**Product:** a folding camera quadcopter with an 8K camera on a three-axis stabiliser.

**Who it is for**
- Travelling film-makers and roof or site inspectors.
- They buy online from our brand, carry it in a shoulder bag and fly within minutes.

**Goals and targets**
- Folded, propellers on: within 250 x 180 x 125 mm.
- Ready to fly: at most 1,250 g with battery.
- Hovers 0.58 h (35 minutes) on a charge, drawing 140 W.
- Lifts a further 0.87 kg, strapped on the roof.
- Camera looks straight down, 30° up and 90° to each side. It stays 15 mm off the ground when landed.
- Detects obstacles on all six sides.

**Use and environment**
- Dry weather, 0 to 40 °C, including standing switched on in the sun.
- Unfolds without tools. Battery and propellers are changed by hand, and a propeller can't go on the wrong motor.
- Survives parcel handling: 40 g shocks inside the sales box.
- A broken leg must be a cheap repair, not a returned aircraft.

**Must fit**
- microSD card, 15 x 11 x 1 mm.
- USB-C plug with a 12.35 x 6.5 mm overmould.
- Battery under 100 Wh, and tested to UN 38.3, so that it can go by air.

**Business**
- 50,000 a year.
- Online price about 1,500 dollars; factory cost at most 480.

**Maker**
- A moulder and assembler of consumer electronics.
- Tools may have three side slides at most.
- Assembly is by hand at benches. There is no composite lay-up.

The designer's answer:

### What the brief loads

With the payload the aircraft weighs 2.0 kg, or 19.6 N. Each rotor must hold 4.9 N, and 2.8 N without payload. I size it for 7.6 N, so four give 30.4 N, 1.55 times the loaded weight. The other cases are the whole loaded weight on one leg, 19.6 N, and a 40 g shock in the box.

### Thirty-five minutes under 100 Wh

| Choice | Result | Verdict |
|---|---|---|
| 3 cells, 7,100 mAh | 3 x 3.85 V x 7.1 Ah = 82 Wh | chosen |
| 4 such cells | 109 Wh and 106 g more | over the air limit |
| 9 inch propellers | 82 Wh / 140 W = 35 min | chosen |
| 8 inch propellers | (129 x 9/8 + 11) W = 156 W, 32 min | too short |
| 10 inch propellers | in plan, front and rear discs overlap by 20 mm (254 − 234) | the lower one flies in the upper one's wash |

Electronics take about 11 W of the 140 W. Ideal hover power is 4 x 2.76 N x 5.3 m/s = 59 W, so propeller, motor and controller together must be 46 % efficient (59 W / 129 W).

### Arms that pass each other

| Layout | Folded width | Verdict |
|---|---|---|
| Fixed arms | about 350 mm over the pods | too wide |
| All arms on one level | 25 mm more, with the arms side by side | the folded blades still meet |
| Front arms above rear arms | about 155 mm with blades | chosen |

The pivots are 114 mm apart and the arms about 140 mm long, so folded arms must overlap. The front motor seats stand 46.8 mm above the rear ones, and the rear propellers fold beneath the front arms. The front legs are 70.5 mm tall and the rear legs 23.7 mm, which also lifts the camera clear of the ground.

Carbon tubes would be lighter, but 200,000 arms a year would each need hand-bonded ends. I mould the arms in PA6-GF30, with a glued cover that closes each into a box. With 19.6 N on one leg the neck, where the wire window cuts its wall, bends at about 17 MPa (2.5 N m x 7.3 mm / 1,056 mm⁴).

### A hinge with nothing to release

A locking button adds parts and can be left unlocked. Instead, a spring presses two three-lobed face cams together and drives the arm onto a stop at both ends of its 111° swing.

- Torque onto the stop: 105 N x 1 mm rise / 0.349 rad = 0.30 N m.
- Load on it: 0.12 N m motor reaction + 7.6 N x sin 3° x 0.139 m = 0.175 N m.

The 3° is the motors' cant, which helps yaw control. Pin and fixed cam are one hardened piece. A bronze bush below and the pin's disc above carry the arm's bending moment, about 11.3 mm apart. The pin sees about 140 MPa at full thrust and 360 MPa with the whole weight on one leg.

### Rotors and propellers

A direct-drive outrunner needs no reducer. At 1,150 rpm/V it gives 0.0083 N m/A, so the 15 A limit allows 0.125 N m.

| Condition | Speed | Torque needed | Motor gives |
|---|---|---|---|
| Hover | 5,700 rpm | 0.04 N m | 0.09 rated |
| Hover with payload | 7,500 rpm | 0.07 N m | 0.09 rated |
| Full thrust | 9,500 rpm | 0.11 N m | 0.12 peak |

Two 3 x 7 x 3 mm bearings carry the shaft. The propeller is pressed down 0.55 mm, turned 45° and held by a spring. Lugs of one hand reach 6.2 mm and are 1.8 mm wide. The other hand's reach 5.6 mm and are 2.4 mm wide. Each is too long or too wide for the wrong seat.

### A steady camera

The gimbal hangs in a bay under the nose on four silicone dampers of about 0.8 N/mm each. With some 90 g hanging, it bounces at √(3,200 / 0.09) / 2π = 30 Hz, a third of the 95 Hz hover speed. Direct-drive motors avoid gear play. My needs allow generous masses and 100 rad/s²:

| Axis | Mass at radius | Needs | Rated |
|---|---|---|---|
| Pan | 75 g at 18 mm | 0.0024 N m | 0.0075 N m |
| Roll | 50 g at 15 mm | 0.0011 N m | 0.0036 N m |
| Tilt | 30 g at 12 mm | 0.0004 N m | 0.0023 N m |

The margin is for cable twist and imbalance. Each motor has two ball bearings. A 683 bearing carries the far side of the camera.

### Skeleton, skin and heat

Two castings carry the arms' loads, so the shells can be 1.4 mm thick. The deck holds the rear hinges, main board and fan. The nose frame holds the front hinges and upper boards, and stands on the deck on four posts. The gimbal hangs from both. The battery slides in between deck and roof from the tail.

Twelve small cameras look out in six pairs: ahead, astern, up, down and to each side. A 25 mm fan draws air in by the roof and upper flanks, and drives it through the processor's heat sink to the lower flanks and tail. It works with the rotors stopped.

### Materials and processes at 50,000 a year

| Pieces | Material | Process, and what it asks |
|---|---|---|
| Shells, bay liner | PC-ABS | moulded; flanks lean 1.2°; the top shell uses all three slides |
| Arms, covers, legs, propellers | PA6-GF30 | moulded; blades gated at the eye |
| Battery case, cap, catches | PC V0 | moulded; 0.5° draft on the deep case |
| Port doors | TPU | moulded; the barb strips off its core |
| Deck, nose frame | aluminium A380 | die cast, then drilled and tapped |
| Gimbal carrier, crank, yoke, camera halves | aluminium A380 | die cast, painted |
| Motor base, bell cap, bezel, pod caps | aluminium 6061-T6 | turned |
| Flux ring | steel 11SMnPb30 | turned from tube |
| Hinge pin, sliding cam | stainless steel 420 | metal injection moulded, hardened |
| Hinge bush | phosphor bronze | turned |
| Dampers | silicone | rubber moulded |

Stators, magnets, gimbal motors, bearings, fan, cells, camera modules, connectors and screws are bought.

### Wires through moving joints

Three phase wires run in a 3 mm sleeve along each arm, with three lamp wires. Front arms add an antenna lead. They leave by a window in the neck and enter the frame at a grommet beside the pivot, so folding bends them only there. The gimbal's fine wires run through its hollow shafts. Battery current runs in AWG 12 wire to the motor board.

### Building and mending it

1. Build each limb with its motor, leg and hinge.
2. Fit fan and rear cameras to the deck, then the nose frame.
3. Set the arms, each with one hinge screw.
4. Fit the main board and gimbal from below, then the upper boards.
5. Close the top shell, bottom shell, nose band and doors.
6. Slide in the battery and twist on the propellers.

Two screws release a leg, and open the way to the lamp and motor screws. Left and right share a leg. A front leg also has an antenna glued inside, whose lead runs through the arm to the main board.

### Check against the brief

| Target | Verdict |
|---|---|
| Folded size | met: about 226 x 155 x 111 mm, within 250 x 180 x 125 mm |
| 1,250 g | met: 1,127 g |
| 0.58 h at 140 W | to be tested, and missed once a landing reserve is kept, as the sum uses the last watt-hour. It needs larger cells, still under 100 Wh; their room, and whether they cover the reserve, have to be worked out. Their weight takes the draw past 140 W, which the buyer would have to allow |
| 0.87 kg payload | met on thrust, 1.55 times the weight; flight falls to about 15 min, less the landing reserve |
| 8K camera | sensor met: 48 MP against 7,680 x 4,320 = 33 MP; recording at that size isn't shown and has to be tested |
| Camera angles | angles met: 135° down, 45° up, 100° each way; clear view missed: a front leg is in the picture at 90° to the side. Will the buyer accept turning the aircraft for side shots? |
| 15 mm off the ground | met: 17.5 mm at the roll stop |
| Obstacles on six sides | cameras face all six; detection to be tested; upward missed with a payload more than about 28 mm long, which covers an upward camera: that pair must move clear of the longest payload, to places still to be worked out |
| 0 to 40 °C, in the sun | to be tested |
| Unfolding, battery and propellers by hand | met: an arm swings at 0.5 N m / 0.14 m = 3.6 N, the battery's catches press in 1.4 mm and the propellers twist 45° |
| No propeller on the wrong motor | met by the lugs |
| 40 g in the box | missed by estimate: the gimbal pulls 35 N, the four dampers hold an estimated 36 N, but the front two take 35 N x 45.5 / 56 = 28 N and hold only 18 N. A lock that carries the gimbal in the box must be added, then tested with the whole aircraft |
| Leg repair | rear: met, two screws; front: missed, as the antenna is glued in and its lead runs through the closed arm to the main board. A coaxial plug in the pod must part that lead, so that a new leg brings its own antenna; room and signal loss have to be tested |
| Card and plug | both pass the 15 x 7.2 mm ports; the main board is drawn without its sockets, so the fit in them is to be tested |
| Under 100 Wh; UN 38.3 | met: 82 Wh; UN 38.3 to be tested |
| 480 dollars | not costed, so a priced parts list has to be worked out; moulded arms, cast frames, shared legs and bought gimbal motors serve it |
| Three slides, bench assembly, no lay-up | met |

Weak spots:

- Full thrust needs 8.3 V + 13 A x 0.17 ohm = 10.5 V, which a nearly empty pack can't give. So the flight controller lands the aircraft by itself while the pack can still brake its descent, payload included; at what charge has to be tested.
- The vents let rain in; the brief asks for dry weather only.
- Screw bosses have sharp roots, where cracks may start. They must get the ribs' 0.5 mm radius.
- The shell seam's step beside the rear hinge leans only 0.3 mm in 8.4 mm, so that shut-off will wear first. It must lean more before the tools are cut.
- The vision cameras' signal pairs aren't matched in length. The board layouts have to match them.

Still open, and not yet in the model that follows:

- Release waits for the larger cells, antenna plug, moved upward cameras and gimbal lock, for the changes to bosses, seam and signal pairs, and for the priced parts list.
- It also waits for the tests named above, and for the buyer's answer on side shots and on a hover draw above 140 W.

design.py (build123d, millimetres) builds the pieces and their assembly, and ends with product, the parts list, where each made piece names the folder of its shop programs. Its other words: bodies: what moves as one, the first standing still; joins: how the copies of a body hold; joints: a tree, each at 0 in the pose drawn; stops: copies that meet at the end of a range; followers: pushed along until they touch; springs: their two ends; cables: drawn only; order: each copy with the way it comes from, and how far; show: about six seconds of the product at work; yearly: how many are made in a year; spec: the ratings, loads, sizes and flows of such a product; drives: what moves each axis; tools: tool points with their payload; balances: it walks, flies, swims or balances. Part 1 of 4:

FILE: design.py
"""Folding camera quadcopter with a three-axis gimbal and an 8K ball camera. The nose points to -y, the left side to +x."""

import functools
import math

from build123d import *


# ---- Fuselage
WALL, LEAN, SEAM_GAP = 1.4, 1.2, 0.3
CORNER_R, ROOT_R = 0.7, 0.5  # inside the mouldings: where walls meet, and at the roots of ribs
SHUT_OFF = 4  # the lean of edges where a mould's halves shut on each other
NOSE_SEAM, FLANK_SEAM, TAIL_SEAM = 77.5, 57.5, 33.5
TAIL_Y, TAIL_LEAN = 82, 4
# Lines of the shells, in runs that meet at creases. A row: y, half width, z where the flank ends, z of the crown,
# and the crown curve's tuck, rise and flat.
HOOD_END, WAIST, VENT_FOOT, VENT_TOP = (-54, 42, 81, 99.6, 0, 10.5, 16), (-42, 28.1, 92, 99.8, 4, 4.2, 12), (-22.5, 28.1, 86, 100, 0, 10.5, 16), (-16.5, 28.1, 87, 106.6, 0, 14.7, 19)
TOP_LINES = (
    ((-131, 6, 79, 83.5, 0, 3, 3), (-129.5, 12.5, 79, 88, 0, 5.2, 6), (-126.5, 20, 79, 91.4, 0, 7.2, 10), (-122, 28, 79, 94, 0, 8.5, 14), (-117.5, 34, 79.5, 95.4, 0, 9.8, 16),
     (-112, 38, 80, 96.4, 0, 10.2, 16), (-103, 40.7, 80.5, 97.5, 0, 10.5, 16), (-88, 42.2, 81, 98.6, 0, 10.5, 16), (-70, 42.5, 81, 99.3, 0, 10.5, 16), HOOD_END),
    (HOOD_END, (-51, 38.5, 87.5, 99.6, 5.5, 5.6, 14.5), (-47, 33.9, 90.3, 99.7, 6.5, 4.2, 13), WAIST),
    (WAIST, (-32, 28.1, 88.5, 99.9, 1, 7.7, 15), VENT_FOOT),
    (VENT_FOOT, VENT_TOP),
    (VENT_TOP, (20, 27.7, 87, 106.6, 0, 14.7, 19), (58, 26.9, 87, 106.6, 0, 14.7, 18.5), (66.5, 26.7, 87.5, 106.1, 0, 13.7, 18), (73, 26.5, 89, 103.5, 0, 10.3, 18), (77.5, 26.3, 90, 98.8, 0, 6.5, 19), (84, 26.1, 88.5, 93, 0, 3.6, 20)),
)
CHIN_END = (-54, 42, 76, 64, 0, 11.5, 36)
CHIN_LINES = (
    ((-131, 6, 76.5, 74, 0, 1.6, 4), (-129.5, 12.5, 76.5, 70.5, 0, 4.2, 9), (-126.5, 20, 76, 67.3, 0, 6.8, 15), (-122, 28, 75.5, 65.3, 0, 8.5, 22), (-117.5, 34, 75.5, 64.6, 0, 9.3, 28),
     (-112, 38, 76, 64.2, 0, 10, 32), (-103, 40.7, 76, 64, 0, 10.5, 35), (-88, 42.2, 76, 64, 0, 11, 36), (-70, 42.5, 76, 64, 0, 11.5, 36), CHIN_END),
    (CHIN_END, (-40, 25.8, 76, 64, 0, 11.5, 22)),
)
BELLY_Z = 27
BELLY_LINES = (((-60, 28.5, 32.5, 23.6, 0, 8.7, 25), (-51, 28.5, 33, 25.2, 0, 7.6, 25), (-42, 28.5, 33.2, BELLY_Z, 0, 6, 25), (-16.5, 28.5, 33.2, BELLY_Z, 0, 6, 25),
                (20, 28.1, 33.2, BELLY_Z, 0, 6, 25), (58, 27.3, 33, BELLY_Z, 0, 5.8, 24), (84, 26.5, 33, BELLY_Z, 0, 5.8, 23)),)
# Bulges over the rear hinges, which run out into the rear camera pods. A row: y, x inside, x outside, z below, z above, fullness.
BULGE_LINES = ((39, 18, 24, 29.5, 43, 0.6), (42, 16.5, 28.5, 26.5, 47.5, 0.62), (46, 15, 34.8, 22.5, 51, 0.68), (51, 14, 39.8, 20, 53.3, 0.76), (57, 13.5, 42, 19.3, 54.6, 0.8),
               (64, 13.5, 41.7, 19.6, 54.3, 0.76), (72, 13.8, 38.8, 21, 50.5, 0.65), (80, 14, 35.8, 22.5, 45.3, 0.57), (85, 13.7, 34.3, 23.2, 43.8, 0.55))
BAY_Y, BAY_R, BAY_TOP, BAY_WALL_END = -91, 26, 78.3, -68
BAY_EDGE = ((-59, 66), (-54.5, 60), (-52.8, 47), (-53.8, 36), (-57, 26), (-58, 20))
RIDGE_Y, RIDGE_L, RIDGE_W, RIDGE_TOP = 40, 62, 22, 107.4
TOP_VENT_Y, TOP_VENT_L, TOP_VENT_W, GRILLE_SLOTS, GRILLE_PITCH = -19.5, 46, 4.6, 18, 2.3
UPPER_VENTS = dict(start=(-8.2, 80.3), end=(-14.5, 62.5), width=1.8, pitch=8.8, count=5)
LOWER_VENTS = dict(start=(10.4, 45.6), end=(15.6, 37), width=2.2, pitch=6.5, count=3)
TAIL_VENT_TOP, LIP_VENT_Y, LIP_VENT_X = 39.3, -50.5, (8, 11.5, 15, 18.5)
DOOR_Y, DOOR_Z, DOOR_L, DOOR_H, DOOR_T = {1: -14, -1: -10}, 35.3, 21, 7.2, 0.7
PORT_L, PORT_SHIFT, TETHER, TETHER_D, DOOR_TRAVEL = 15, 2, (-8, 1.6), 1.5, 6  # the opening passes a USB Type-C overmould, 12.35 x 6.5, or a microSD card
CHIN_JOINT_Y, JOINT_W = -39, 0.4  # the joint between chin and belly is a groove in one moulding
SHELL_SCREWS = ((32, -101, 65, 69), (33.5, -78, 65, 69), (31, 72, 21.2, 28))  # x, y, z of the skin, z under the head
BELLY_SCREWS, BELLY_SEAT = ((20.8, -35.5), (8, 74.5)), 30.2
GUIDE_RIBS, SEAM_RIBS, SEAM_RIB_X, TONGUE_H = ((-19.5, 23.35), (30, 23.8)), (7, 33), 25.5, 2.8  # each rib ends in a tongue behind the other shell's flank
ROOF_RAIL_X, ROOF_RAIL_Y = 17.5, (-15.5, -8, 4)  # ramps that hold the battery's nose down
BULKHEAD_Y, LINER_RIB_Y = -44.5, -50  # walls that shut the belly beside the fan duct and the bay liner
LINER_Z, LINER_T, LINER_HALF, LINER_WALL_Y, LINER_RETURN = 78.6, 1.2, (24.4, 23.6), (-57.4, -65.3), (-50.8, 64)  # roof and back wall of the gimbal bay; first two pairs: at its foot and at its roof; last: y and z where its returns end
LINER_SCREW, LINER_SLOT_Y = (12, -79.5), -69

# ---- Vision and range sensors
FRONT_EYE, BARREL_D, BARREL_BACK = (30, -123.5, 76.7), 15.4, -112
BAND_OUTLINE = ((11.5, NOSE_SEAM, 5), (21, 69.3, 4), (30, 69.3, 0), (30, 83.7, 0), (0, 82.7, 200))  # x, z, corner radius
ROOF_EYES_Y, SIDE_EYE_X, SIDE_EYE_Z, SIDE_BOSS_D = (20, 59.5), (27.2, 26.6), 97, 14
REAR_EYE, POD_END = (24, 90.5, TAIL_SEAM), 85
DOWN_EYES_Y, SONARS_Y, LANDING_LAMP = (-33, 66), (2, 22), (9, 43)
WINDOW_D, WINDOW_T, EYE_BORE = 11.5, 0.6, 9.4
RING_GATE_R, RING_GROOVE = 5.85, (0.9, 0.55)  # a groove in each lens ring's seat takes its glue and the stub of its gate: width and depth
MODULE_W, MODULE_BODY, MODULE_L, MODULE_LENS = 8, 4, 9.5, 7
NEST_DEPTH, NEST_PLAY, NEST_SHIFT, REAR_MODULE_Y = 0.5, 0.03, 1.4, 78.5  # each module is bonded into the corner of a nest
TRAY_Z, TRAY_T, TRAY_SCREWS_Y, TRAY_SEAT, SIDE_MODULE_X, UP_MODULE_Z = 91.9, 1.4, (33, 46.5), 93.8, 13.5, 95.7

# ---- Arms. An arm's own frame: origin under its pivot, x along it; its motor stands off toward y (or -y, in the other hand).
ARM_SWEEP, FOLD, CANT = 21, 111, 3
PIVOT = {"front": (33, -58, 70.5), "rear": (33, 56, 28.7)}
ARM_REACH, POD_OFFSET, POD_DROP = {"front": 138.8, "rear": 142}, 11.7, {"front": 0, "rear": 5}
ARM_IN, ARM_OUT, ARM_WALL, ARM_DRAFT, SHOULDER_OUT, SHOULDER_IN = -3.75, 8.75, 1.4, 1.5, 14, 19.5
# A row: x, y inside, y outside, z of the seam, of the top and of the underside.
ARM_LINES = {
    "front": ((10, ARM_IN, ARM_OUT, 0, 17.6, -4.7), (60, ARM_IN, ARM_OUT, 0, 16.4, -3.6), (102, ARM_IN, ARM_OUT, 0, 15.4, -2.5), (110.5, -3.7, 9.2, 0, 14.8, -2.1), (117.5, -3.2, 11.4, 0, 12, -1.8),
              (124, -1.8, 16, 0, 9.2, -1.6), (131.5, 0.9, 22.4, 0, 8.2, -1.4)),
    "rear": ((10, ARM_IN, ARM_OUT, 0, 16.4, -6), (60, ARM_IN, ARM_OUT, 0, 15.3, -5), (104, ARM_IN, ARM_OUT, 0, 14.2, -3.9), (112.5, -3.7, 9.2, -1, 12.8, -4.2), (120.5, -3.2, 11.4, -3.6, 8, -5.8),
             (127.2, -1.8, 16, -5, 4.2, -6.6), (134.7, 0.9, 22.4, -5, 3.2, -6.4)),
}
COVER_RIBS = (32, 92)
KNUCKLE_R, KNUCKLE_H, KNUCKLE_FLOOR, KNUCKLE_GAP, KNUCKLE_DRAFT, HINGE_BORE = 7.5, 12.8, 1, 0.4, 1.7, 10
HEEL_X, HEEL_SPAN, PAD_H = 8.7, (3.6, 6.3), 6  # open, a heel on the knuckle bears on a pad of the frame
STOP_R, STOP_ANGLE, STOP_DEPTH = 5.7, 30, 1.8  # folded, a lug of the frame meets the end of a notch in the knuckle
SLEEVE_Z, GROMMET_X, GROMMET_Y, GROMMET_GROOVE = 8.1, 23.3, {"front": -47.6, "rear": 45.3}, (4.8, 2.4)  # where an arm's wires enter the frame
POD_R, POD_H, POD_DISH, POD_SEAT, POD_ROOF = 13.8, 9.5, 1.8, 1.8, 6
POD_SCREW_Y, POD_END_W, POD_END_H, RAKE_DRAFT = 9.2, 19, 8.2, 8  # the pod's floor and end wall belong to the leg; the wall ends under a lip of the arm, so that both hands share a leg
LAMP_W, LAMP_H, LAMP_R, LAMP_Z, LAMP_BOARD, LAMP_BOARD_X, LAMP_BOARD_Z = 12.8, 7, 2.3, 3.7, (10.4, 5, 0.8), 10.15, 3.45
LEG_TOP, LEG_FOOT, LEG_RAKE, LEG_WALL = (14.5, 10), {"front": (11, 8), "rear": (12, 8)}, {"front": 8, "rear": 2.4}, 1.2

NECK_WINDOW = (8.5, 14.7, 4.2)  # from x, to x, height: the wires leave the neck by it, and the wall runs on below

# ---- Hinge cartridge: a fixed face cam, a sliding one and a spring of 105 N, greased. Over its last 15 degrees it snaps the arm onto its stop with 0.3 N m,
# and with friction it holds 0.5 N m, nearly three times what a rotor puts on its arm. The pin runs in a bronze bush
PIN_D, DISC_D, CAM_D, CAM_LOBES, CAM_RISE, CAM_RAMP, CAM_DISC, CAM_BASE, CAM_EAR_DROP = 4, 10.14, 9.85, 3, 1, 20, 1.8, 1.2, 1.5
CAM_LIFT = CAM_RISE * (360 / CAM_LOBES - FOLD) / 2 / CAM_RAMP  # at both stops the cams stand on their ramps
CAM_Z = KNUCKLE_H + KNUCKLE_GAP - CAM_DISC - CAM_RISE - CAM_LIFT - CAM_BASE
KEY_D, KEY_FLATS, CAM_EARS = 6.4, (2.1, 2.7), (2.6, 1.8)  # unequal flats and unequal ears: pin and cam each go in one way only
KEY_H, EAR_T, EAR_R, PIN_TIP = 2, 3.8, 5.2, -3.4
PIN_SHANK, JOURNAL_TOP = 4.2, 3  # the journal and the disc's rim are ground after hardening
BUSH_D, BUSH_BORE, BUSH_CUP, BUSH_NOSE, BUSH_SEAT, BUSH_TOP = 10.06, 4.03, 8.6, 6, 1.5, 4.6
HINGE_SPRING = dict(wire=1.4, outer=8.4, active_coils=2.25, free_length=9.55, fitted_length=CAM_Z - BUSH_SEAT)

# ---- Rotor motor, 2208 outrunner; z = 0 at the top of the pod
BASE_D, BASE_TOP, TUBE_D, TUBE_TOP, FOOT_PCD, BEARING = 20, 0.9, 9, 12.2, 16, (3, 7, 3)
STATOR_D, STATOR_Z, STATOR_H, STATOR_TEETH, MAGNETS = 22, 3.6, 8, 12, 14
BELL_D, BELL_BORE, BELL_Z, BELL_TOP, CAP_TOP, CAP_D = 27.2, 25.4, 1.4, 15.1, 17.5, 22.6
CAP_SLOT_R, CAP_SLOT_W, CAP_SLOT_ANGLE, CAP_SLOTS = 10.9, 25.4 / 16, 44, 6
SHAFT_D, SHAFT_END, SHAFT_TOP, CLIP_GROOVE, SHAFT_PRESS = 3, -4.1, 26.5, 2.3, 0.02
SHIM = (3.1, 4.3, 0.5)  # between clip and inner ring; picked from 0.3 to 0.7 thick for 0.05 of end play

# ---- Propeller, 9 inch: 2.8 N at 5700 rpm in hover, 7.6 N at 9500 rpm. The blades hang loose on their bosses, so that they fold and cone.
SEAT_D, SEAT_H, SEAT_PCD, LUG_T, LEDGE_T, LOCK_TURN, LOCK_STEP = 19.6, 3.4, 13.4, 1.4, 1.2, 45, 0.55
LUGS = {1: (6.2, 1.8), -1: (5.6, 2.4)}  # reach and width, by the way they spin: a propeller's lugs are too long or too wide for the other hand's seat
HUB_Z, HUB_T, HUB_W, HUB_BARREL, HUB_BORE, BLADE_PIVOT, EYE_T, EYE_PLAY, BOSS_D = 23, 1.7, 8, 8, 5.8, 9.3, 2.8, 0.15, 4.4
BLADE_Z = HUB_Z + HUB_T + EYE_PLAY + EYE_T / 2
PLATE_Z = BLADE_Z + EYE_T / 2 + EYE_PLAY
PROP_SPRING = dict(wire=0.5, outer=5.4, active_coils=3.5, free_length=10, fitted_length=6)
SPRING_SPIGOT = (4.5, 1.3)  # on the bell; the spring's closed end coils grip it, 0.1 tight, and stay on when the propeller is off
# A row: distance from the pivot, y of the leading and trailing edges, pitch angle, thickness, z of the leading edge.
BLADE_LINES = ((2, 3.2, -3.2, 0, 2.4, 0), (7, 3.6, -4.2, 5, 2.4, 0.2), (13, 4.8, -8.2, 17, 2.2, 1.2), (22, 6.2, -15.5, 22, 1.9, 2.2), (31, 7, -19.5, 20, 1.7, 2.8), (45, 7.2, -17, 17, 1.5, 3),
               (64, 6.5, -13.5, 13, 1.3, 3.2), (83, 5, -11, 10.5, 1.15, 3.4), (93.5, 2.8, -10.2, 9.5, 1.05, 3.4), (99, -1.5, -10, 9, 1, 2.9), (102.5, -7.5, -10, 9, 0.9, 2.1))
ROTORS = {
    "front left": dict(kind="front", side=1, spin=-1, hub=-64, blades=(13, 8)),
    "front right": dict(kind="front", side=-1, spin=1, hub=-48, blades=(226, 232)),
    "rear left": dict(kind="rear", side=1, spin=1, hub=-85, blades=(27, 21)),
    "rear right": dict(kind="rear", side=-1, spin=-1, hub=87, blades=(165, 159)),
}

# ---- Frames, boards and cooling
DECK_Z, DECK_T, DECK_W, DECK_FRONT, DECK_BACK = 39.7, 1.7, 49, -55.5, 79
BRIDGE_Z, BRIDGE_T = PIVOT["front"][2] + KNUCKLE_H + KNUCKLE_GAP, 1.7
POSTS, POST_D, POST_SINK = ((21.3, -41), (21.3, -30)), 4.3, 0.6  # the posts' feet stand in pockets of the deck
CHEEK_X, CHEEK_Y, CHEEK_TOP = (23.9, 25.2), (-46.5, -14), 49  # upright ribs that carry the nose's bending moment from the posts into the side rails
RUNNER_X, DUCT_RIB_X = (10, 11.8), (12.9, 14.1)
FAN_Y, FAN_W, FAN_H, FAN_HOLES, DUCT_Z = -42, 25, 7, 20, 29.2
RIB_DEPTH, RAIL_TOP, CAST_DRAFT = 3.8, 87.1, 2
MAIN_BOARD, MAIN_Y, MAIN_Z, MAIN_SCREWS = (48, 84, 1), 18, 32.6, ((5.5, -20.5), (18, 55))
MOTOR_BOARD, MOTOR_BOARD_Y, UPPER_BOARDS_Z, MOTOR_BOARD_SCREWS = (44, 54, 1.6), -54.5, 87.6, ((18, -77.5), (18, -31.5))
RAIL_PAD, RAIL_PAD_AT = (3, 38, 0.6), (20.7, -55.7)  # gap pads on the nose frame's rails take the motor board's heat
GNSS_BOARD, GNSS_Y, GNSS_SCREW_X, PATCH = (42, 28, 1), -97, 17.5, (25, 4)
CHIP, CHIP_Y, SINK_W, SINK_L, SINK_FINS, SINK_H, SINK_PAD_T = (15, 1.2), 12, 25, 34, 9, 4.5, 0.5
CARD_TAB = (26.2, 15.6)  # reach and width of the board's tab that brings the card socket out to its door
INERTIAL, INERTIAL_AT, RADIO, RADIO_AT = (15, 15, 5), (0, 41), (12, 14, 2.2), (-14.8, 37)
SOCKET_Y, SOCKET_Z, SOCKET_SCREW, RIBBON_SLOT_Y = -27, 77, (12, -31.5), -27.7

# ---- Gimbal
PAN_AXIS_Y, PAN_NOW, BALL_AHEAD, BALL_Z = -96, 55, 8, 38.5
BALL_R, BALL_FLAT, BALL_WALL, LENS_HOLE, LENS_FACE = 16.5, 14, 1.4, 17, 16.6
RING_D, RING_L, RING_BORE, GIMBAL_MOTOR_D, SPIGOT_D, SPIGOT_FLAT, SPIGOT_L, AXIS_GAP = 20, 5.8, 15.8, 17, 6, 2.5, 3, 0.5
MOTOR_L, STATOR_FLAT = {"pan": 11, "roll": 6.5, "tilt": 5}, 7.9  # each motor is as long as its housing allows, and a flat on its base clocks it
SWING, STOP_LUG, STOP_PAST = {"pan": 100, "roll": 40}, 18, 2  # a cast lug, so many degrees wide, meets the ends of a relief just past the controller's range
YOKE_BACK, YOKE_T, YOKE_H, CRANK_Z, CRANK_T, CRANK_W = 18.8, 3, 9, 59.6, 4, 15
CARRIER_Z, CARRIER_T, DAMPER_H, DAMPER_NECK, DAMPER_BORE = 74, 1.5, 8.2, 4, 3
DAMPER_HEAD = (6.8, 1.3)  # across and high: the heads stay buttoned in through a hard landing
DAMPERS = ((13.5, -106.5, BRIDGE_Z), (17.5, -50.5, DECK_Z))  # x, y, and z of the frame that each hangs from

# ---- Battery
PACK_W, PACK_Z, PACK_TOP, PACK_FRONT, PACK_BACK, PACK_WALL, PACK_R, PACK_DRAFT = 47, 41.5, 91.6, -26.5, 75.3, 1.25, (3, 10.5), 0.5
PACK_LEAD_IN = (3, 1.6)  # length and depth of the chamfer round its nose
CELL, CELL_Y, CELL_Z, CELL_PAD, CELL_PAD_Y = (12.8, 84, 42), 22.5, 68.3, (34, 24, 3.5), 7  # the foam pads are squeezed by 30 % and let the cells swell by 8 %
END_PAD, END_PAD_Z, END_GAP = (38, 10, 2), (57, 83), 1.5  # stiff-backed pads between the cells' ends and the ribs of case and cap
CATCH_Z, CATCH_H, CATCH_Y, CATCH_PAD_Y, CATCH_OUT, CATCH_HOOK, CATCH_TRAVEL = 73.5, 22.6, 61.6, 66.7, 29.7, 25, 1.4
CATCH_SPRING = dict(wire=0.5, outer=5, active_coils=5, free_length=12, fitted_length=8.7)
BUTTON_D, BUTTON_Z, BUTTON_TRAVEL, GAUGE_Z, GAUGE_L, GAUGE_H = 15.5, 67, 1.2, 85, 25, 1.5
PACK_BOARD, PACK_BOARD_Y, PACK_BOARD_Z, PACK_SCREW = (32, 42, 1), 75.5, 67.5, (11.5, 58)


# ---------------------------------------------------------------- shared forms
SIDES = (1, -1)
UP, DOWN, AHEAD, ASTERN = (0, 0, 1), (0, 0, -1), (0, -1, 0), (0, 1, 0)
TAP_DRILLS = {1.6: 1.25, 2: 1.6, 2.5: 2.05}


def tan(angle):
    return math.tan(math.radians(angle))


def polar(radius, angle):
    return radius * math.cos(math.radians(angle)), radius * math.sin(math.radians(angle))


def both(points):
    """Each point, and its mirror image in x."""
    return [(side * x, *rest) for x, *rest in points for side in SIDES]


def symmetric(half):
    return [*half, *((-x, *rest) for x, *rest in reversed(half) if x)]


def facing(at, way):
    return Location(Plane(at, z_dir=way))


def turned(profile, at=(0, 0, 0), way=UP):
    """A solid of revolution from (radius, height) corners."""
    return Solid.revolve(Face(Wire.make_polygon([(r, 0, z) for r, z in profile])), 360, Axis.Z).moved(facing(at, way))


def post(at, d, root, tip, draft=1.0):
    """An upright pin, d across at its tip and thicker toward its root."""
    return turned([(0, tip), (d / 2, tip), (d / 2 + abs(root - tip) * tan(draft), root), (0, root)], (*at, 0))


def rod(at, way, d, length):
    return Solid.make_cylinder(d / 2, length, Plane(at, z_dir=way))


def block(xs, ys, zs):
    spans = [sorted(span) for span in (xs, ys, zs)]
    return Solid.make_box(*(b - a for a, b in spans), Plane([a for a, _ in spans]))


def rib(xs, ys, root, tip, draft=1.0):
    """An upright block, of that plan at its tip and thicker toward its root."""
    (x0, x1), (y0, y1) = sorted(xs), sorted(ys)
    plan = lambda z, g: Wire.make_polygon([(x0 - g, y0 - g, z), (x1 + g, y0 - g, z), (x1 + g, y1 + g, z), (x0 - g, y1 + g, z)])
    return Solid.make_loft([plan(tip, 0), plan(root, abs(root - tip) * tan(draft))], ruled=True)


def across(outline, x0=-60, x1=60):
    """A side outline (y, z), drawn out from x0 to x1."""
    return Solid.extrude(Face(Wire.make_polygon([(x0, y, z) for y, z in outline])), (x1 - x0, 0, 0))


def sector(r0, r1, start, end, z0, z1):
    return Solid.revolve(Face(Wire.make_polygon([(r0, 0, z0), (r1, 0, z0), (r1, 0, z1), (r0, 0, z1)])), end - start, Axis.Z).rotate(Axis.Z, start)


def rounded(corners, plane=Plane.XY):
    """A closed outline through (u, v, corner radius)."""
    points, marks = [Vector(u, v) for u, v, _ in corners], []
    for k, point in enumerate(points):
        back, ahead, radius = (points[k - 1] - point).normalized(), (points[(k + 1) % len(points)] - point).normalized(), corners[k][2]
        half = math.radians(back.get_angle(ahead)) / 2
        marks.append([point + back * (radius / math.tan(half)), point + (back + ahead).normalized() * (radius / math.sin(half) - radius), point + ahead * (radius / math.tan(half))])
    arcs = [Edge.make_three_point_arc(*mark) for mark, corner in zip(marks, corners) if corner[2]]
    return plane * Wire(arcs + [Edge.make_line(a[2], b[0]) for a, b in zip(marks, marks[1:] + marks[:1])])


def oblong(length, width, radius, plane):
    return rounded([(u * length / 2, v * width / 2, radius) for u, v in ((1, 1), (-1, 1), (-1, -1), (1, -1))], plane)


def tapped(at, way, d, thread, depth):
    """A tapped hole: the thread at its major diameter, the core hole and the drill's point."""
    core = TAP_DRILLS[d]
    return turned([(0, -0.5), (d / 2, -0.5), (d / 2, thread), (core / 2, thread), (core / 2, depth), (0, depth + 0.3 * core)], at, way)


def faired(rows, count, size=3):
    """Rows at even steps, on curves that pass through the given ones and never overshoot them."""
    if len(rows) == 2:
        return list(rows)
    steps = [math.hypot(b[0] - a[0], max(abs(v - u) for u, v in zip(a[1:size], b[1:size]))) for a, b in zip(rows, rows[1:])]
    rates = [[(v - u) / h for u, v in zip(a, b)] for a, b, h in zip(rows, rows[1:], steps)]
    slopes = [rates[0], *([2 * p * q / (p + q) if p * q > 0 else 0 for p, q in zip(a, b)] for a, b in zip(rates, rates[1:])), rates[-1]]
    out = []
    for i in range(count - 1):
        s, k = i * sum(steps) / (count - 1), 0
        while s > steps[k]:
            s, k = s - steps[k], k + 1
        t, h = s / steps[k], steps[k]
        out.append([(1 + 2 * t) * (1 - t) ** 2 * a + t * (1 - t) ** 2 * h * p + t * t * (3 - 2 * t) * b + t * t * (t - 1) * h * q for a, b, p, q in zip(rows[k], rows[k + 1], slopes[k], slopes[k + 1])])
    return [*out, rows[-1]]


def arch(place, foot, base, half, shoulder, crown, tuck, rise, flat):
    """A section with two straight flanks and a crown between them; place turns (across, height) into a point."""
    lean = (foot - half) / abs(shoulder - base)
    curve = [(half, shoulder), (half - tuck - lean * rise, shoulder + math.copysign(rise, crown - base)), (flat, crown), (0, crown)]
    right, left = ([place(side * u, v) for u, v in [(foot, base), *curve]] for side in SIDES)
    return Wire([Edge.make_line(*right[:2]), Edge.make_bezier(*right[1:]), Edge.make_bezier(*left[:0:-1]), Edge.make_line(left[1], left[0]), Edge.make_line(left[0], right[0])])


@functools.cache
def skin(lines, base, datum, wall=0.0):
    """The body that a table of lines describes, from the level base to its crown; half widths hold at the level datum. With wall: the room inside."""
    way, given = math.copysign(1, lines[0][0][3] - base), sorted({row for run in lines for row in run})
    slopes = [max((b[1] - a[1]) / (b[0] - a[0]), way * (b[3] - a[3]) / (b[0] - a[0]), key=abs) for a, b in zip(given, given[1:])]
    mitre = {row: math.tan(math.atan(max(slopes[max(k - 1, 0):k + 1], key=abs)) / 2) for k, row in enumerate(given)}
    mitre[given[0]] = 1

    def section(y, half, shoulder, crown, tuck, rise, flat, shift):
        inner_shoulder, inner_crown = shoulder - way * wall * (0.25 + math.tan(math.atan2(tuck, rise) / 2)), crown - way * wall
        width, shrink = lambda z: half - wall - way * (z - datum) * tan(LEAN), (inner_crown - inner_shoulder) / (crown - shoulder)
        low = base - way * wall
        return arch(lambda u, v: (u, y + wall * shift, v), width(low), low, width(inner_shoulder), inner_shoulder, inner_crown, tuck * shrink, rise * shrink, flat * (half - wall) / half)

    runs = [[section(*row) for row in faired([(*row, mitre[row]) for row in run], 2 * len(run) + 4 * (len(run) > 4), 4)] for run in lines]
    sides = [face for run in runs for face in Solid.make_loft(run, ruled=len(run) == 2).faces() if face.geom_type != GeomType.PLANE or abs(face.normal_at().Y) < 0.999]
    return Solid(Shell([*sides, Face(runs[0][0]), Face(runs[-1][-1])])).fix()


@functools.cache
def bulge(side, wall=0.0):
    def section(y, x0, x1, z0, z1, full):
        x, half, edges = side * (x0 + x1) / 2, (x1 - x0) / 2 - wall, []
        for high, way in ((z1 - wall - TAIL_SEAM, 1), (z0 + wall - TAIL_SEAM, -1)):
            curve = [(half, 0), (half - abs(high) * full * tan(2), high * full), (half * full, high), (0, high)]
            edges += [Edge.make_bezier(*[(x + way * turn * u, y, TAIL_SEAM + v) for u, v in curve[::turn]]) for turn in SIDES]
        return Wire(edges)

    rows = [list(row) for row in BULGE_LINES]
    for row, before, after in zip(rows, (BULGE_LINES[0], *BULGE_LINES), (*BULGE_LINES[1:], BULGE_LINES[-1])):
        row[0] += wall * math.tan(math.atan((after[2] - before[2]) / (after[0] - before[0])) / 2)
    rows[-1][0] += wall
    return Solid.make_loft([section(*row) for row in faired(rows, 14, 5)])


def tail_y(z):
    return TAIL_Y - abs(z - TAIL_SEAM) * tan(TAIL_LEAN)


def behind_tail(way, wall):
    return across([(tail_y(TAIL_SEAM + 90) - wall, TAIL_SEAM + 90 * way), (2 * TAIL_Y - tail_y(TAIL_SEAM + 90) - wall, TAIL_SEAM - 90 * way), (120, TAIL_SEAM - 90 * way), (120, TAIL_SEAM + 90 * way)])


def pack_outline(y, inset=0.0, plane=None):
    """The battery's section at y; it narrows toward its front by the draft."""
    inset += pack_rise(y)
    half, low, high, (upper, lower) = PACK_W / 2 - inset, PACK_Z + inset, PACK_TOP - inset, (max(r - inset, 0.8) for r in PACK_R)
    return rounded([(half, high, upper), (-half, high, upper), (-half, low, lower), (half, low, lower)], plane or Plane.XZ.offset(-y))


def screw_boss(at, root, tip, depth):
    """Boss and pilot hole for a thread-forming screw of 2 mm."""
    return post(at, 4.2, root, tip), post(at, 1.5, tip - math.copysign(1, root - tip), tip + math.copysign(depth, root - tip), 0.8)


def flank_rib(side, x, y, root, tip):
    """A rib on the inside of a flank; at its tip it reaches in to x."""
    return rib((side * x, side * 30), (y - 0.45, y + 0.45), root, tip, 0.7)


def round_ended(upright, radius):
    return upright.fillet(radius, upright.edges().filter_by(lambda edge: abs((edge % 0.5).Z) > 0.95))


def roots(builder):
    """The long edges along which what was added last stands on the wall."""
    return builder.edges(Select.NEW).filter_by(lambda edge: edge.length > 5)


def seam_tongue(side, x, y, way):
    """Carries a flank rib on past the seam, close behind the other shell's wall."""
    (y0, half0, *_), (y1, half1, *_) = next(pair for pair in zip(BELLY_LINES[0], BELLY_LINES[0][1:]) if pair[1][0] > y)
    wall = half0 + (half1 - half0) * (y - y0) / (y1 - y0) - WALL
    return rib((side * (x + 0.08), side * (wall - 0.17)), (y - 0.38, y + 0.38), FLANK_SEAM, FLANK_SEAM + way * TONGUE_H)


def pack_rise(y):
    """How far the battery's walls have drawn in at y, by their draft."""
    return max(PACK_BACK - y, 0) * tan(PACK_DRAFT)


# ---------------------------------------------------------------- fuselage
FRONT_SLOT, REAR_SLOT = ((z - KNUCKLE_GAP, z + KNUCKLE_H + KNUCKLE_GAP) for _, _, z in PIVOT.values())
FLANK_STEPS = ((-40, 60), (-37, FLANK_SEAM), (35.5, FLANK_SEAM), (38, 44.5), (41, REAR_SLOT[1]))
TOP_SEAM = ((-200, NOSE_SEAM), (-70.6, NOSE_SEAM), (-70.3, FRONT_SLOT[1]), (-42.4, FRONT_SLOT[1]), *FLANK_STEPS, (68.3, REAR_SLOT[1]), (68.6, TAIL_SEAM), (160, TAIL_SEAM))
BOTTOM_SEAM = ((-200, NOSE_SEAM), (-70.6, NOSE_SEAM), (-70.3, FRONT_SLOT[0]), (-41, FRONT_SLOT[0]), *FLANK_STEPS, (41.6, REAR_SLOT[0]), (68.3, REAR_SLOT[0]), (68.6, TAIL_SEAM), (160, TAIL_SEAM))


def past_seam(seam, way, shift=0.0):
    """All that lies below (way -1) or above (1) a seam."""
    return across([*((y, z + shift) for y, z in seam), (seam[-1][0], 200 * way), (seam[0][0], 200 * way)], -120, 120)


@functools.cache
def top_body(wall=0.0):
    return (skin(TOP_LINES, 31, NOSE_SEAM, wall) - behind_tail(1, wall)).solid()


@functools.cache
def belly_body(wall=0.0):
    return (skin(BELLY_LINES, 72, FLANK_SEAM, wall) - behind_tail(-1, wall)).solid()


def chin_body(wall=0.0):
    return skin(CHIN_LINES, 80, NOSE_SEAM, wall)


def bay_plan(z, half, end=-50, radius=0):
    return rounded([(half, end, radius), (-half, end, radius), (-half, BAY_Y - half, 0.9 * half), (half, BAY_Y - half, 0.9 * half)], Plane.XY.offset(z))


def bay():
    """The gimbal bay, open below."""
    return Solid.make_loft([bay_plan(58, BAY_R - 0.15), bay_plan(82, BAY_R + 0.35)], ruled=True)


def before_belly():
    edge = Edge.make_spline([(-40, y, z) for y, z in BAY_EDGE])
    (y0, z0), (y1, z1) = BAY_EDGE[0], BAY_EDGE[-1]
    rest = Wire.make_polygon([(-40, y, z) for y, z in ((y1, z1), (-70, z1), (-70, 80), (y0, 80), (y0, z0))], close=False)
    return Solid.extrude(Face(Wire([edge, *rest.edges()])), (80, 0, 0))


def band_window(play=0.0, barrels=True):
    """The opening in the nose that the dark band fills."""
    x, y, z = FRONT_EYE
    with BuildPart() as window:
        with BuildSketch(Plane.XZ.offset(-BARREL_BACK)):
            add(Face(rounded(symmetric(BAND_OUTLINE))))
            if barrels:
                with Locations(*both([(x, z)])):
                    Circle(BARREL_D / 2 + 0.1)
            if play:
                offset(amount=-play)
        extrude(amount=25)
    return window.part.solid()


def flank_slots(vents):
    (y0, z0), (y1, z1) = vents["start"], vents["end"]
    half = vents["width"] / 2
    outline = lambda dy: [(y0 + dy - half, z0, 0.5), (y0 + dy + half, z0, 0.5), (y1 + dy + half, z1, 0.5), (y1 + dy - half, z1, 0.5)]
    return [Solid.extrude(Face(rounded(outline(k * vents["pitch"]), Plane.YZ.offset(side * 25.3))), (side * 5, 0, 0)) for k in range(vents["count"]) for side in SIDES]


def top_vent(play=0.0, draft=1.0):
    """The slot in the step of the roof; it narrows upward by the draft."""
    outline = lambda z, inset: oblong(TOP_VENT_L - 2 * inset, TOP_VENT_W - 2 * inset, 2 - inset, Plane((0, TOP_VENT_Y, z)))
    return Solid.make_loft([outline(z, play + (z - 100) * tan(draft)) for z in (88, 112)], ruled=True)


def eye_seat(at, way, depth, bore=EYE_BORE):
    """A bore for a camera's view, with a step for its window."""
    return turned([(0, 3), (WINDOW_D / 2 + 0.05, 3), (WINDOW_D / 2 + 0.05, -WINDOW_T), (bore / 2, -WINDOW_T), (bore / 2 - depth * tan(1), -depth), (0, -depth)], at, way)


SIDE_EYES = [((side * x, y, SIDE_EYE_Z), (side, 0, 0)) for x, y in zip(SIDE_EYE_X, ROOF_EYES_Y) for side in SIDES]
UP_EYES = [((0, y, RIDGE_TOP), UP) for y in ROOF_EYES_Y]
DOWN_EYES = [((0, y, BELLY_Z - 0.8), DOWN) for y in DOWN_EYES_Y]


def tunnel_mouth():
    return Solid.extrude(Face(pack_outline(PACK_BACK, -SEAM_GAP)), (0, 15, 0))


def catch_notches():
    return [block((side * 22, side * 32), (CATCH_PAD_Y - SEAM_GAP, 90), (CATCH_Z - CATCH_H / 2 - SEAM_GAP, CATCH_Z + CATCH_H / 2 + SEAM_GAP)) for side in SIDES]


def tail_vents(grow=0.0):
    outlines = [[(-3.8, TAIL_VENT_TOP), (3.8, TAIL_VENT_TOP), (3.9, 30), (-3.9, 30)], *([(side * x, z) for x, z in ((5.4, TAIL_VENT_TOP), (12.4, TAIL_VENT_TOP), (12.5, 30), (5.3, 30))] for side in SIDES)]
    return [Solid.extrude(Face(Wire.make_polygon([(x, 78, z) for x, z in outline]).offset_2d(grow, Kind.INTERSECTION) if grow else Wire.make_polygon([(x, 78, z) for x, z in outline])), (0, 5, 0)) for outline in outlines]


def roof_rail(side):
    """Stands 0.1 over the battery's nose, and rises toward the tail as a lead-in."""
    front, knee, end = ROOF_RAIL_Y
    low = lambda y: PACK_TOP - pack_rise(y) + 0.1
    ramp = across([(front - 2, low(front - 2)), (knee, low(knee)), (end + 2, low(knee) + 3), (end + 2, 80), (front - 2, 80)])
    return round_ended(rib((side * (ROOF_RAIL_X - 0.45), side * (ROOF_RAIL_X + 0.45)), (front, end), 107, PACK_TOP - 1, 0.7), 0.4) - ramp


def make_top_shell():
    """Hood, roof, upper flanks and the upper halves of the rear bulges."""
    ridge = Solid.make_loft([oblong(w, RIDGE_L - RIDGE_W - 1 + w, w / 2 - 0.05, Plane((0, RIDGE_Y, z))) for w, z in ((RIDGE_W + 3, RIDGE_TOP - 5), (RIDGE_W + 2, RIDGE_TOP - 2.6), (14.5, RIDGE_TOP))], ruled=True)
    swell = ((0, -0.6, -0.6), (0.8, 0, 0), (3.5, 0.9, 0.4), (7, 2.6, 0.9), (12, 5.5, 1.6))  # depth, and growth along the body and in height
    eye_bosses = [Solid.make_loft([Wire(Edge.make_ellipse(SIDE_BOSS_D / 2 + dy, SIDE_BOSS_D / 2 + dz, Plane(at, (0, 1, 0), way).offset(-depth))) for depth, dy, dz in swell], ruled=True) for at, way in SIDE_EYES]
    bosses = [screw_boss((x, y), 95 if y < 0 else 54, seat + 1.6, 11) for x, y, _, seat in both(SHELL_SCREWS)] + [screw_boss((0, y), 108, TRAY_SEAT + TRAY_T, 6.5) for y in TRAY_SCREWS_Y]
    ribs = [flank_rib(side, x, y, 107, FLANK_SEAM) for y, x in GUIDE_RIBS for side in SIDES] + [roof_rail(side) for side in SIDES]
    ribs += [flank_rib(side, CATCH_HOOK - 0.9, CATCH_PAD_Y - 0.98, 107, CATCH_Z - 9) for side in SIDES]
    with BuildPart() as shell:
        add([top_body() - tunnel_mouth(), bulge(1), bulge(-1)])
        add([ridge, *eye_bosses])
        add([top_body(WALL), bulge(1, WALL), bulge(-1, WALL)], mode=Mode.SUBTRACT)
        add(past_seam(TOP_SEAM, -1), mode=Mode.SUBTRACT)
        for feature in [boss for boss, _ in bosses] + ribs:
            x, y, z = feature.center()
            add(feature & (bulge(math.copysign(1, x), WALL / 2) if z < FLANK_SEAM else top_body(WALL / 2)))
            if feature in ribs:
                fillet(roots(shell), ROOT_R)
        add([seam_tongue(side, x, y, -1) for y, x in GUIDE_RIBS for side in SIDES])
        add([pilot for _, pilot in bosses], mode=Mode.SUBTRACT)
        add([band_window(), top_vent(), *flank_slots(UPPER_VENTS), *catch_notches(), *tail_vents()], mode=Mode.SUBTRACT)
        add([*(eye_seat(*eye, 12) for eye in SIDE_EYES), *(eye_seat(*eye, 4) for eye in UP_EYES)], mode=Mode.SUBTRACT)
    return shell.part


FLANK_X = BELLY_LINES[0][0][1]
DOORS = [Location(Plane((side * (FLANK_X - (FLANK_SEAM - DOOR_Z) * tan(LEAN)), DOOR_Y[side], DOOR_Z), (0, side, 0), (side, 0, 0))) for side in SIDES]
PORT_Y = DOOR_Y[1] + PORT_SHIFT


def door_holes():
    """For each door: the rebate that it lies in, the port behind it, and the hole for its tether."""
    opening = lambda length, height, x, z: Solid.extrude(Face(oblong(length, height, 1.2, Plane((x, 0, z)))), (0, 0, 2 - z))
    hole = opening(DOOR_L, DOOR_H, 0, -DOOR_T).fuse(opening(PORT_L, DOOR_H, PORT_SHIFT, -2.5), rod((*TETHER, 0), DOWN, TETHER_D + 0.1, 2.5))
    return [hole.moved(place) for place in DOORS]


def chin_joints():
    """The line down each flank where chin and belly meet."""
    depth = lambda z: FLANK_X - (FLANK_SEAM - z) * tan(LEAN) - 0.3
    groove = lambda side: Face(Wire.make_polygon([(side * x, CHIN_JOINT_Y - JOINT_W / 2, z) for x, z in ((depth(31), 31), (30, 31), (30, 60), (depth(60), 60))]))
    return [Solid.extrude(groove(side), (0, JOINT_W, 0)) for side in SIDES]

def make_bottom_shell():
    """Chin, gimbal bay, belly and the lower halves of the rear bulges."""
    wells = [(x, y, floor, seat, chin_body(WALL / 2) if y < 0 else bulge(math.copysign(1, x), WALL / 2)) for x, y, floor, seat in both(SHELL_SCREWS)]
    wells += [(x, y, BELLY_Z, BELLY_SEAT, belly_body(WALL / 2)) for x, y in both(BELLY_SCREWS)]
    pins = [(x, y, z, chin_body(WALL / 2) if y < 0 else bulge(math.copysign(1, x), WALL / 2)) for x, y, z in both(PIVOT.values())]
    with BuildPart() as shell:
        add([chin_body(), belly_body() - before_belly()])
        add([bulge(1), bulge(-1)])
        fillet(roots(shell).sort_by(SortBy.LENGTH)[-2:], CORNER_R)  # where the bulges leave the belly
        add([post((0, y), 13.6, BELLY_Z + 0.5, BELLY_Z - 0.8, 25) for y in DOWN_EYES_Y])
        add([chin_body(WALL), belly_body(WALL), bulge(1, WALL), bulge(-1, WALL)], mode=Mode.SUBTRACT)
        fillet(shell.edges().sort_by_distance((0, TAIL_Y - WALL, BELLY_Z + WALL))[0], CORNER_R)
        add(past_seam(BOTTOM_SEAM, 1), mode=Mode.SUBTRACT)
        bay_wall = Solid.make_loft([bay_plan(64, BAY_R + 1.65, BAY_WALL_END + 0.25, 1), bay_plan(BAY_TOP, BAY_R + 1.3, BAY_WALL_END, 1)], ruled=True)
        add(bay_wall & chin_body(WALL / 2))
        fillet(roots(shell), CORNER_R)
        add([post((x, y), 6.6, floor - 3, seat + 1.6) & room for x, y, floor, seat, room in wells])
        add([post((0, y), 9.6, BELLY_Z + 1, BELLY_Z + MODULE_L - MODULE_BODY) for y in DOWN_EYES_Y])
        add([post((x, y), 7, z - 12, z - 1.7) & room for x, y, z, room in pins])
        add([flank_rib(side, SEAM_RIB_X, y, 24, FLANK_SEAM) & belly_body(WALL / 2) for y in (LINER_RIB_Y, *SEAM_RIBS) for side in SIDES])
        fillet(roots(shell), ROOT_R)
        add([seam_tongue(side, SEAM_RIB_X, y, 1) for y in SEAM_RIBS for side in SIDES])
        add([flank_rib(side, FAN_W / 2 + 1.2, BULKHEAD_Y, 24, DECK_Z - 0.3) & belly_body(WALL / 2) for side in SIDES])
        fillet(roots(shell), ROOT_R)
        add([bay(), band_window(), *flank_slots(LOWER_VENTS), *door_holes(), *chin_joints()], mode=Mode.SUBTRACT)
        add([turned([(0, floor - 4), (2.3, floor - 4), (2.15, seat), (1.15, seat), (1.15, seat + 2), (0, seat + 2)], (x, y, 0)) for x, y, floor, seat, _ in wells], mode=Mode.SUBTRACT)
        add([rod((x, y, z), DOWN, PIN_D + 0.6, 0.3 - PIN_TIP if y < 0 else 6) for x, y, z, _ in pins], mode=Mode.SUBTRACT)  # clear of the pins, which the frames locate
        add([eye_seat(*eye, 8, MODULE_LENS + 0.4) for eye in DOWN_EYES], mode=Mode.SUBTRACT)
        add([*(rod((0, y, BELLY_Z - 2), UP, 10.1, 5) for y in SONARS_Y), *(rod((x, y, BELLY_Z - 2), UP, 6.1, 5) for x, y in both([LANDING_LAMP]))], mode=Mode.SUBTRACT)
        with BuildSketch(Plane.XY.offset(21)):
            with Locations(*both([(x, LIP_VENT_Y) for x in LIP_VENT_X])):
                SlotOverall(7, 1.7, rotation=90)
        extrude(amount=7.5, mode=Mode.SUBTRACT)
    return shell.part


LINER_FOOT = DECK_Z + DECK_T + 0.1


def liner_wall_y(z):
    foot, roof = LINER_WALL_Y
    return foot + (roof - foot) * (z - LINER_FOOT) / (LINER_Z - LINER_FOOT)


def make_bay_liner():
    """Roof and back wall of the gimbal bay, which keep rain, grit and fingers off the fan and the boards. The wall leans with the carrier's legs."""
    top, (end, high), (foot_half, roof_half) = LINER_Z + LINER_T, LINER_RETURN, LINER_HALF
    front, behind = lambda z: (liner_wall_y(z), z), lambda z: (liner_wall_y(z) + LINER_T, z)
    between = lambda *levels: Solid.make_loft([oblong(2 * half, 40, 0, Plane((0, -60, z))) for z, half in levels], ruled=True)
    with BuildPart() as liner:
        add(across([front(LINER_FOOT), front(top), behind(top), behind(high), (end, high), (end + 0.5, LINER_FOOT)]) & between((LINER_FOOT, foot_half), (top, roof_half)))
        add(across([behind(LINER_FOOT - 1), behind(top + 1), (-40, top + 1), (-40, LINER_FOOT - 1)]) & between((LINER_FOOT - 1, foot_half - 1.8), (top + 1, foot_half - 1.4)), mode=Mode.SUBTRACT)
        with BuildSketch(Plane.XY.offset(LINER_Z)):
            add(Face(bay_plan(0, BAY_R + 1.3)))
            Polygon(*symmetric([(roof_half, LINER_WALL_Y[1] + 0.5), (roof_half, -71), (30, -71), (30, -40)]), align=None, mode=Mode.SUBTRACT)
            with Locations(*both([DAMPERS[0][:2]])):
                Circle(4.8, mode=Mode.SUBTRACT)
            with Locations(*both([LINER_SCREW])):
                Circle(1.15, mode=Mode.SUBTRACT)
            with Locations((0, LINER_SLOT_Y)):
                RectangleRounded(13, 4.4, 1.5, mode=Mode.SUBTRACT)
        extrude(amount=LINER_T)
        add([block((side * 17.9, side * 30), (-66.6, -60), (LINER_Z - 1.7, top + 1)) for side in SIDES], mode=Mode.SUBTRACT)  # for the frame's stop pads
    return liner.part


LENS_SLEEVE = MODULE_LENS / 2 + 0.03
BAND_SLEEVE = MODULE_LENS / 2 + 0.3


def make_nose_band():
    """The dark band across the nose, with a barrel round each forward camera and a light shield that stands clear of its lens."""
    x, y, z = FRONT_EYE
    window, depth = band_window(0.1, barrels=False), BARREL_BACK - 0.1 - y
    with BuildPart() as band:
        add((top_body() & window) - top_body(2))
        add([turned([(0, 0), (BARREL_D / 2 - 0.6, 0), (BARREL_D / 2 - 0.2, -0.4), (BARREL_D / 2 + 0.04, -depth), (0, -depth)], (side * x, y, z), (0, -1, 0)) for side in SIDES])
        add(top_body(2.1) & block((-50, 50), (y + 2.8, -100), (60, 90)) - [rod((side * x, y, z), ASTERN, 10.4, 20) for side in SIDES], mode=Mode.SUBTRACT)
        add([turned([(0, 4), (6.55, 4), (6.55, -1.2), (EYE_BORE / 2, -1.2), (BAND_SLEEVE, -2.4), (BAND_SLEEVE, -5.5), (4.85, -5.5), (4.95, -2.6), (6.05, -2.6), (6.25, -depth - 1), (0, -depth - 1)], (side * x, y, z), (0, -1, 0)) for side in SIDES], mode=Mode.SUBTRACT)
        half, sink = RING_GROOVE[0] / 2, RING_GROOVE[1]
        add([turned([(RING_GATE_R + u, v) for u, v in ((-half, 0), (half, 0), (half - 0.03, sink), (0.03 - half, sink))], (side * x, y + 1.2, z), ASTERN) for side in SIDES], mode=Mode.SUBTRACT)
    return band.part


def make_lens_ring():
    with BuildPart() as ring:
        with BuildSketch():
            Circle(6.5)
            Circle(5.55, mode=Mode.SUBTRACT)
        extrude(amount=1.4)
        chamfer(ring.edges().group_by(Axis.Z)[-1], 0.2)
    return ring.part


def make_vent_grille():
    with BuildPart() as grille:
        add((top_body(0.3) & top_vent(0.05)) - top_body(2))
        with GridLocations(GRILLE_PITCH, 0, GRILLE_SLOTS, 1):
            add(rib((-0.45, 0.45), (TOP_VENT_Y + 1.4 - TOP_VENT_W / 2, TOP_VENT_Y - 1.4 + TOP_VENT_W / 2), 110, 92, 0.7), mode=Mode.SUBTRACT)
    return grille.part


def make_port_door():
    """A soft door whose lip lies in a rebate. Its rim sticks in the port by a squeezed rib at each end; drawn out, it swings aside on its barbed tether. z = 0 at its face."""
    barb = -WALL - DOOR_TRAVEL
    with BuildPart() as door:
        with BuildSketch():
            RectangleRounded(DOOR_L - 0.1, DOOR_H - 0.1, 1.15)
        extrude(amount=-DOOR_T)
        with BuildSketch(Plane((PORT_SHIFT, 0, -DOOR_T))):
            RectangleRounded(PORT_L - 0.1, DOOR_H - 0.2, 1.15)
            RectangleRounded(PORT_L + 0.3, 3, 0.8)
            RectangleRounded(PORT_L - 2, DOOR_H - 2.1, 0.4, mode=Mode.SUBTRACT)
        extrude(amount=DOOR_T - WALL - 0.1)
        add(turned([(0, -DOOR_T), (TETHER_D / 2, -DOOR_T), (TETHER_D / 2 - 0.08, barb), (TETHER_D / 2 + 0.3, barb), (0.4, barb - 1.2), (0, barb - 1.2)], (*TETHER, 0)))
        with Locations((PORT_SHIFT / 2, DOOR_H / 2, 0)):
            Box(10, 1.4, 0.6, mode=Mode.SUBTRACT)  # nail notch
    return door.part


def make_rear_collar():
    """The ribbed end of a rear camera pod, with a sleeve that sits on the lens; z = 0 at the pod's end."""
    length = REAR_EYE[1] - POD_END
    with BuildPart() as collar:
        with BuildSketch(Plane.XZ):
            Polygon((7.4, -1.6), (8.6, -1.6), (8.75, 0), (10.2, 0), (9.1, length - 0.8), (8.3, length), (WINDOW_D / 2 + 0.05, length), (WINDOW_D / 2 + 0.05, length - WINDOW_T),
                    (EYE_BORE / 2, length - WINDOW_T), (LENS_SLEEVE, length - 2), (LENS_SLEEVE, 0.3), (4.6, 0.3), (4.7, length - 1.8), (7.1, length - 1.8), align=None)
        revolve(axis=Axis.Z)
        with PolarLocations(0, 24):
            add(Solid.extrude(Face(Wire.make_polygon([(9.7, -0.5, 0.8), (11, -0.5, 0.8), (11, -0.5, length), (8.7, -0.5, length)])), (0, 1, 0)), mode=Mode.SUBTRACT)
    return collar.part


def make_sensor_tray():
    """Holds the upward and side cameras under the roof, and is the ceiling of the battery tunnel."""
    top, (y0, y1), nest = TRAY_Z + TRAY_T, ROOF_EYES_Y, MODULE_W / 2 + NEST_PLAY
    with BuildPart() as tray:
        with BuildSketch(Plane((0, (y0 + y1) / 2, TRAY_Z))):
            RectangleRounded(39, y1 - y0 + 12, 2)
        extrude(amount=TRAY_T)
        add([rib((-5.1, 5.1), (y - 5.1, y + 5.1), top, UP_MODULE_Z + NEST_DEPTH, 2) for y in ROOF_EYES_Y])
        add([block((-nest, nest), (y - nest, y + nest), (UP_MODULE_Z, UP_MODULE_Z + 1)) for y in ROOF_EYES_Y], mode=Mode.SUBTRACT)
        add([rib((side * (SIDE_MODULE_X - 1.1), side * (SIDE_MODULE_X - 0.1)), (y0 - 5.1, y1 + 5.1), top, top + 5) for side in SIDES])
        add([post((0, y), 6.8, top, TRAY_SEAT + TRAY_T, 2) for y in TRAY_SCREWS_Y])
        floor = tray.faces().filter_by(Plane.XY).sort_by(SortBy.AREA)[-2]
        fillet([edge for root in floor.inner_wires() for edge in root.edges()], CORNER_R)
        add([block((side * SIDE_MODULE_X, side * (SIDE_MODULE_X + MODULE_BODY)), (y - nest, y + nest), (top, top + 1.2)) for y in ROOF_EYES_Y for side in SIDES], mode=Mode.SUBTRACT)  # square seats for the side modules
        add([block((side * (SIDE_MODULE_X - 0.5), side * (SIDE_MODULE_X + MODULE_BODY)), (y + end * nest, y + end * 5.1), (top, top + 1.2)) for y in ROOF_EYES_Y for side in SIDES for end in SIDES])
        add([rib((-3.7, 3.7), (y - 3.7, y + 3.7), TRAY_Z - 1, UP_MODULE_Z - TRAY_T, 2) for y in ROOF_EYES_Y], mode=Mode.SUBTRACT)
        with Locations(*[Plane((0, y, TRAY_Z), z_dir=DOWN) for y in TRAY_SCREWS_Y]):
            CounterBoreHole(1.15, 2.2, TRAY_SEAT - TRAY_Z)
    return tray.part


# ---------------------------------------------------------------- arms, hinges and legs
NOTCH_MIDDLE = 180 - ARM_SWEEP + FOLD / 2  # where the frame's lug stands in the arm at half fold


def handed(shape, hand):
    return shape if hand > 0 else shape.mirror(Plane.XZ)


def pod_centre(kind):
    return ARM_REACH[kind], POD_OFFSET, -POD_DROP[kind]


def motor_seat(kind, hand=1):
    """The motor's frame in its arm: canted about the arm, for yaw."""
    x, y, z = pod_centre(kind)
    return Location((x, hand * y, z + POD_H), (hand * CANT, 0, 0))


def arm_rows(kind):
    return faired(ARM_LINES[kind], 30, 5)


def beam(kind, way, wall=0.0):
    """The arm's beam above (way 1) or below (-1) its seam. With wall: the channel inside, which runs past the seam."""
    def section(x, y0, y1, seam, top, under):
        half, base = (y1 - y0) / 2 - wall, seam - way * wall
        if way > 0:
            corner = min(4.6, 0.3 * (top - seam)) - wall / 2
            form = (half - (top - wall - corner - base) * tan(ARM_DRAFT), top - wall - corner, top - wall, 0.5, 0.75 * corner, 0.7 * half)
        else:
            depth = base - under - wall
            form = (half - 0.1 * depth, base - 0.3 * depth, under + wall, 0.15 * depth, 0.55 * depth, 0.72 * half)
        return arch(lambda u, v: (x, (y0 + y1) / 2 + u, v), half, base, *form)

    rows = arm_rows(kind)
    rows = [row for row in rows if row[0] < (ARM_REACH[kind] - 9.5 if way > 0 else 100)] if wall else rows
    slant = (SHOULDER_IN - SHOULDER_OUT) / (ARM_OUT - ARM_IN)
    shoulder = lambda z: Wire.make_polygon([(x, y, z) for y, k in ((14, 0), (14, 1), (-9, 1), (-9, 0)) for x in [k * (SHOULDER_OUT + wall + (ARM_OUT - y) * slant + way * z * tan(ARM_DRAFT)) - 5 * (1 - k)]])
    return (Solid.make_loft([section(*row) for row in rows]) - Solid.make_loft([shoulder(-12), shoulder(25)], ruled=True)).solid()


def pod_room(kind, wall):
    x, y, z = pod_centre(kind)
    return post((x, y), 2 * (POD_R - wall) - 0.3, z - wall, z + POD_ROOF + ARM_WALL - wall, ARM_DRAFT)


def neck_channel(grow=0.0):
    """The wires' way along the neck."""
    return rib((8.4 - grow, 23), (-1.7 - grow, 4.8 + grow), -1, KNUCKLE_H - 2.1 + grow)


def neck_window():
    x0, x1, high = NECK_WINDOW
    outline = lambda y, grow: oblong(x1 - x0 + 2 * grow, high + 2 * grow, 1.8 + grow, Plane(((x0 + x1) / 2, y, SLEEVE_Z), (1, 0, 0), AHEAD))
    return Solid.make_loft([outline(y, -(y + 1.2) * tan(1)) for y in (-1.2, -20)], ruled=True)


def pod_end(play=0.0):
    """The end wall of a pod, about the pod's axis at the seam. With play: the notch that takes it."""
    inner, outer, top, half = POD_R - 2.3 - play, POD_R + 20 * play, POD_END_H + play, POD_END_W / 2 + play
    wall = turned([(inner, -play), (outer, -play), (outer - top * tan(ARM_DRAFT), top), (inner + top * tan(RAKE_DRAFT), top)])
    return wall & rib((1, 20), (-half, half), -1, top, SHUT_OFF)


def lamp_window(play=0.0):
    """The bevelled opening in that wall."""
    outline = lambda x, grow: oblong(LAMP_W + 2 * grow, LAMP_H + 2 * grow, LAMP_R + grow, Plane((x, 0, LAMP_Z), (0, 1, 0), (1, 0, 0)))
    return Solid.make_loft([outline(x, (x + 1 - POD_R) * tan(RAKE_DRAFT) - play) for x in (8, 30)], ruled=True)


def heel_outline():
    """In the arm's frame; its flat lies along the body when the arm is open."""
    corners = ((0, 0), (-1.5, KNUCKLE_R - 0.25), (-HEEL_X, HEEL_SPAN[1]), (-HEEL_X, HEEL_SPAN[0]), (-6.8, 2.4))
    return [tuple(Vector(corner).rotate(Axis.Z, -ARM_SWEEP))[:2] for corner in corners]
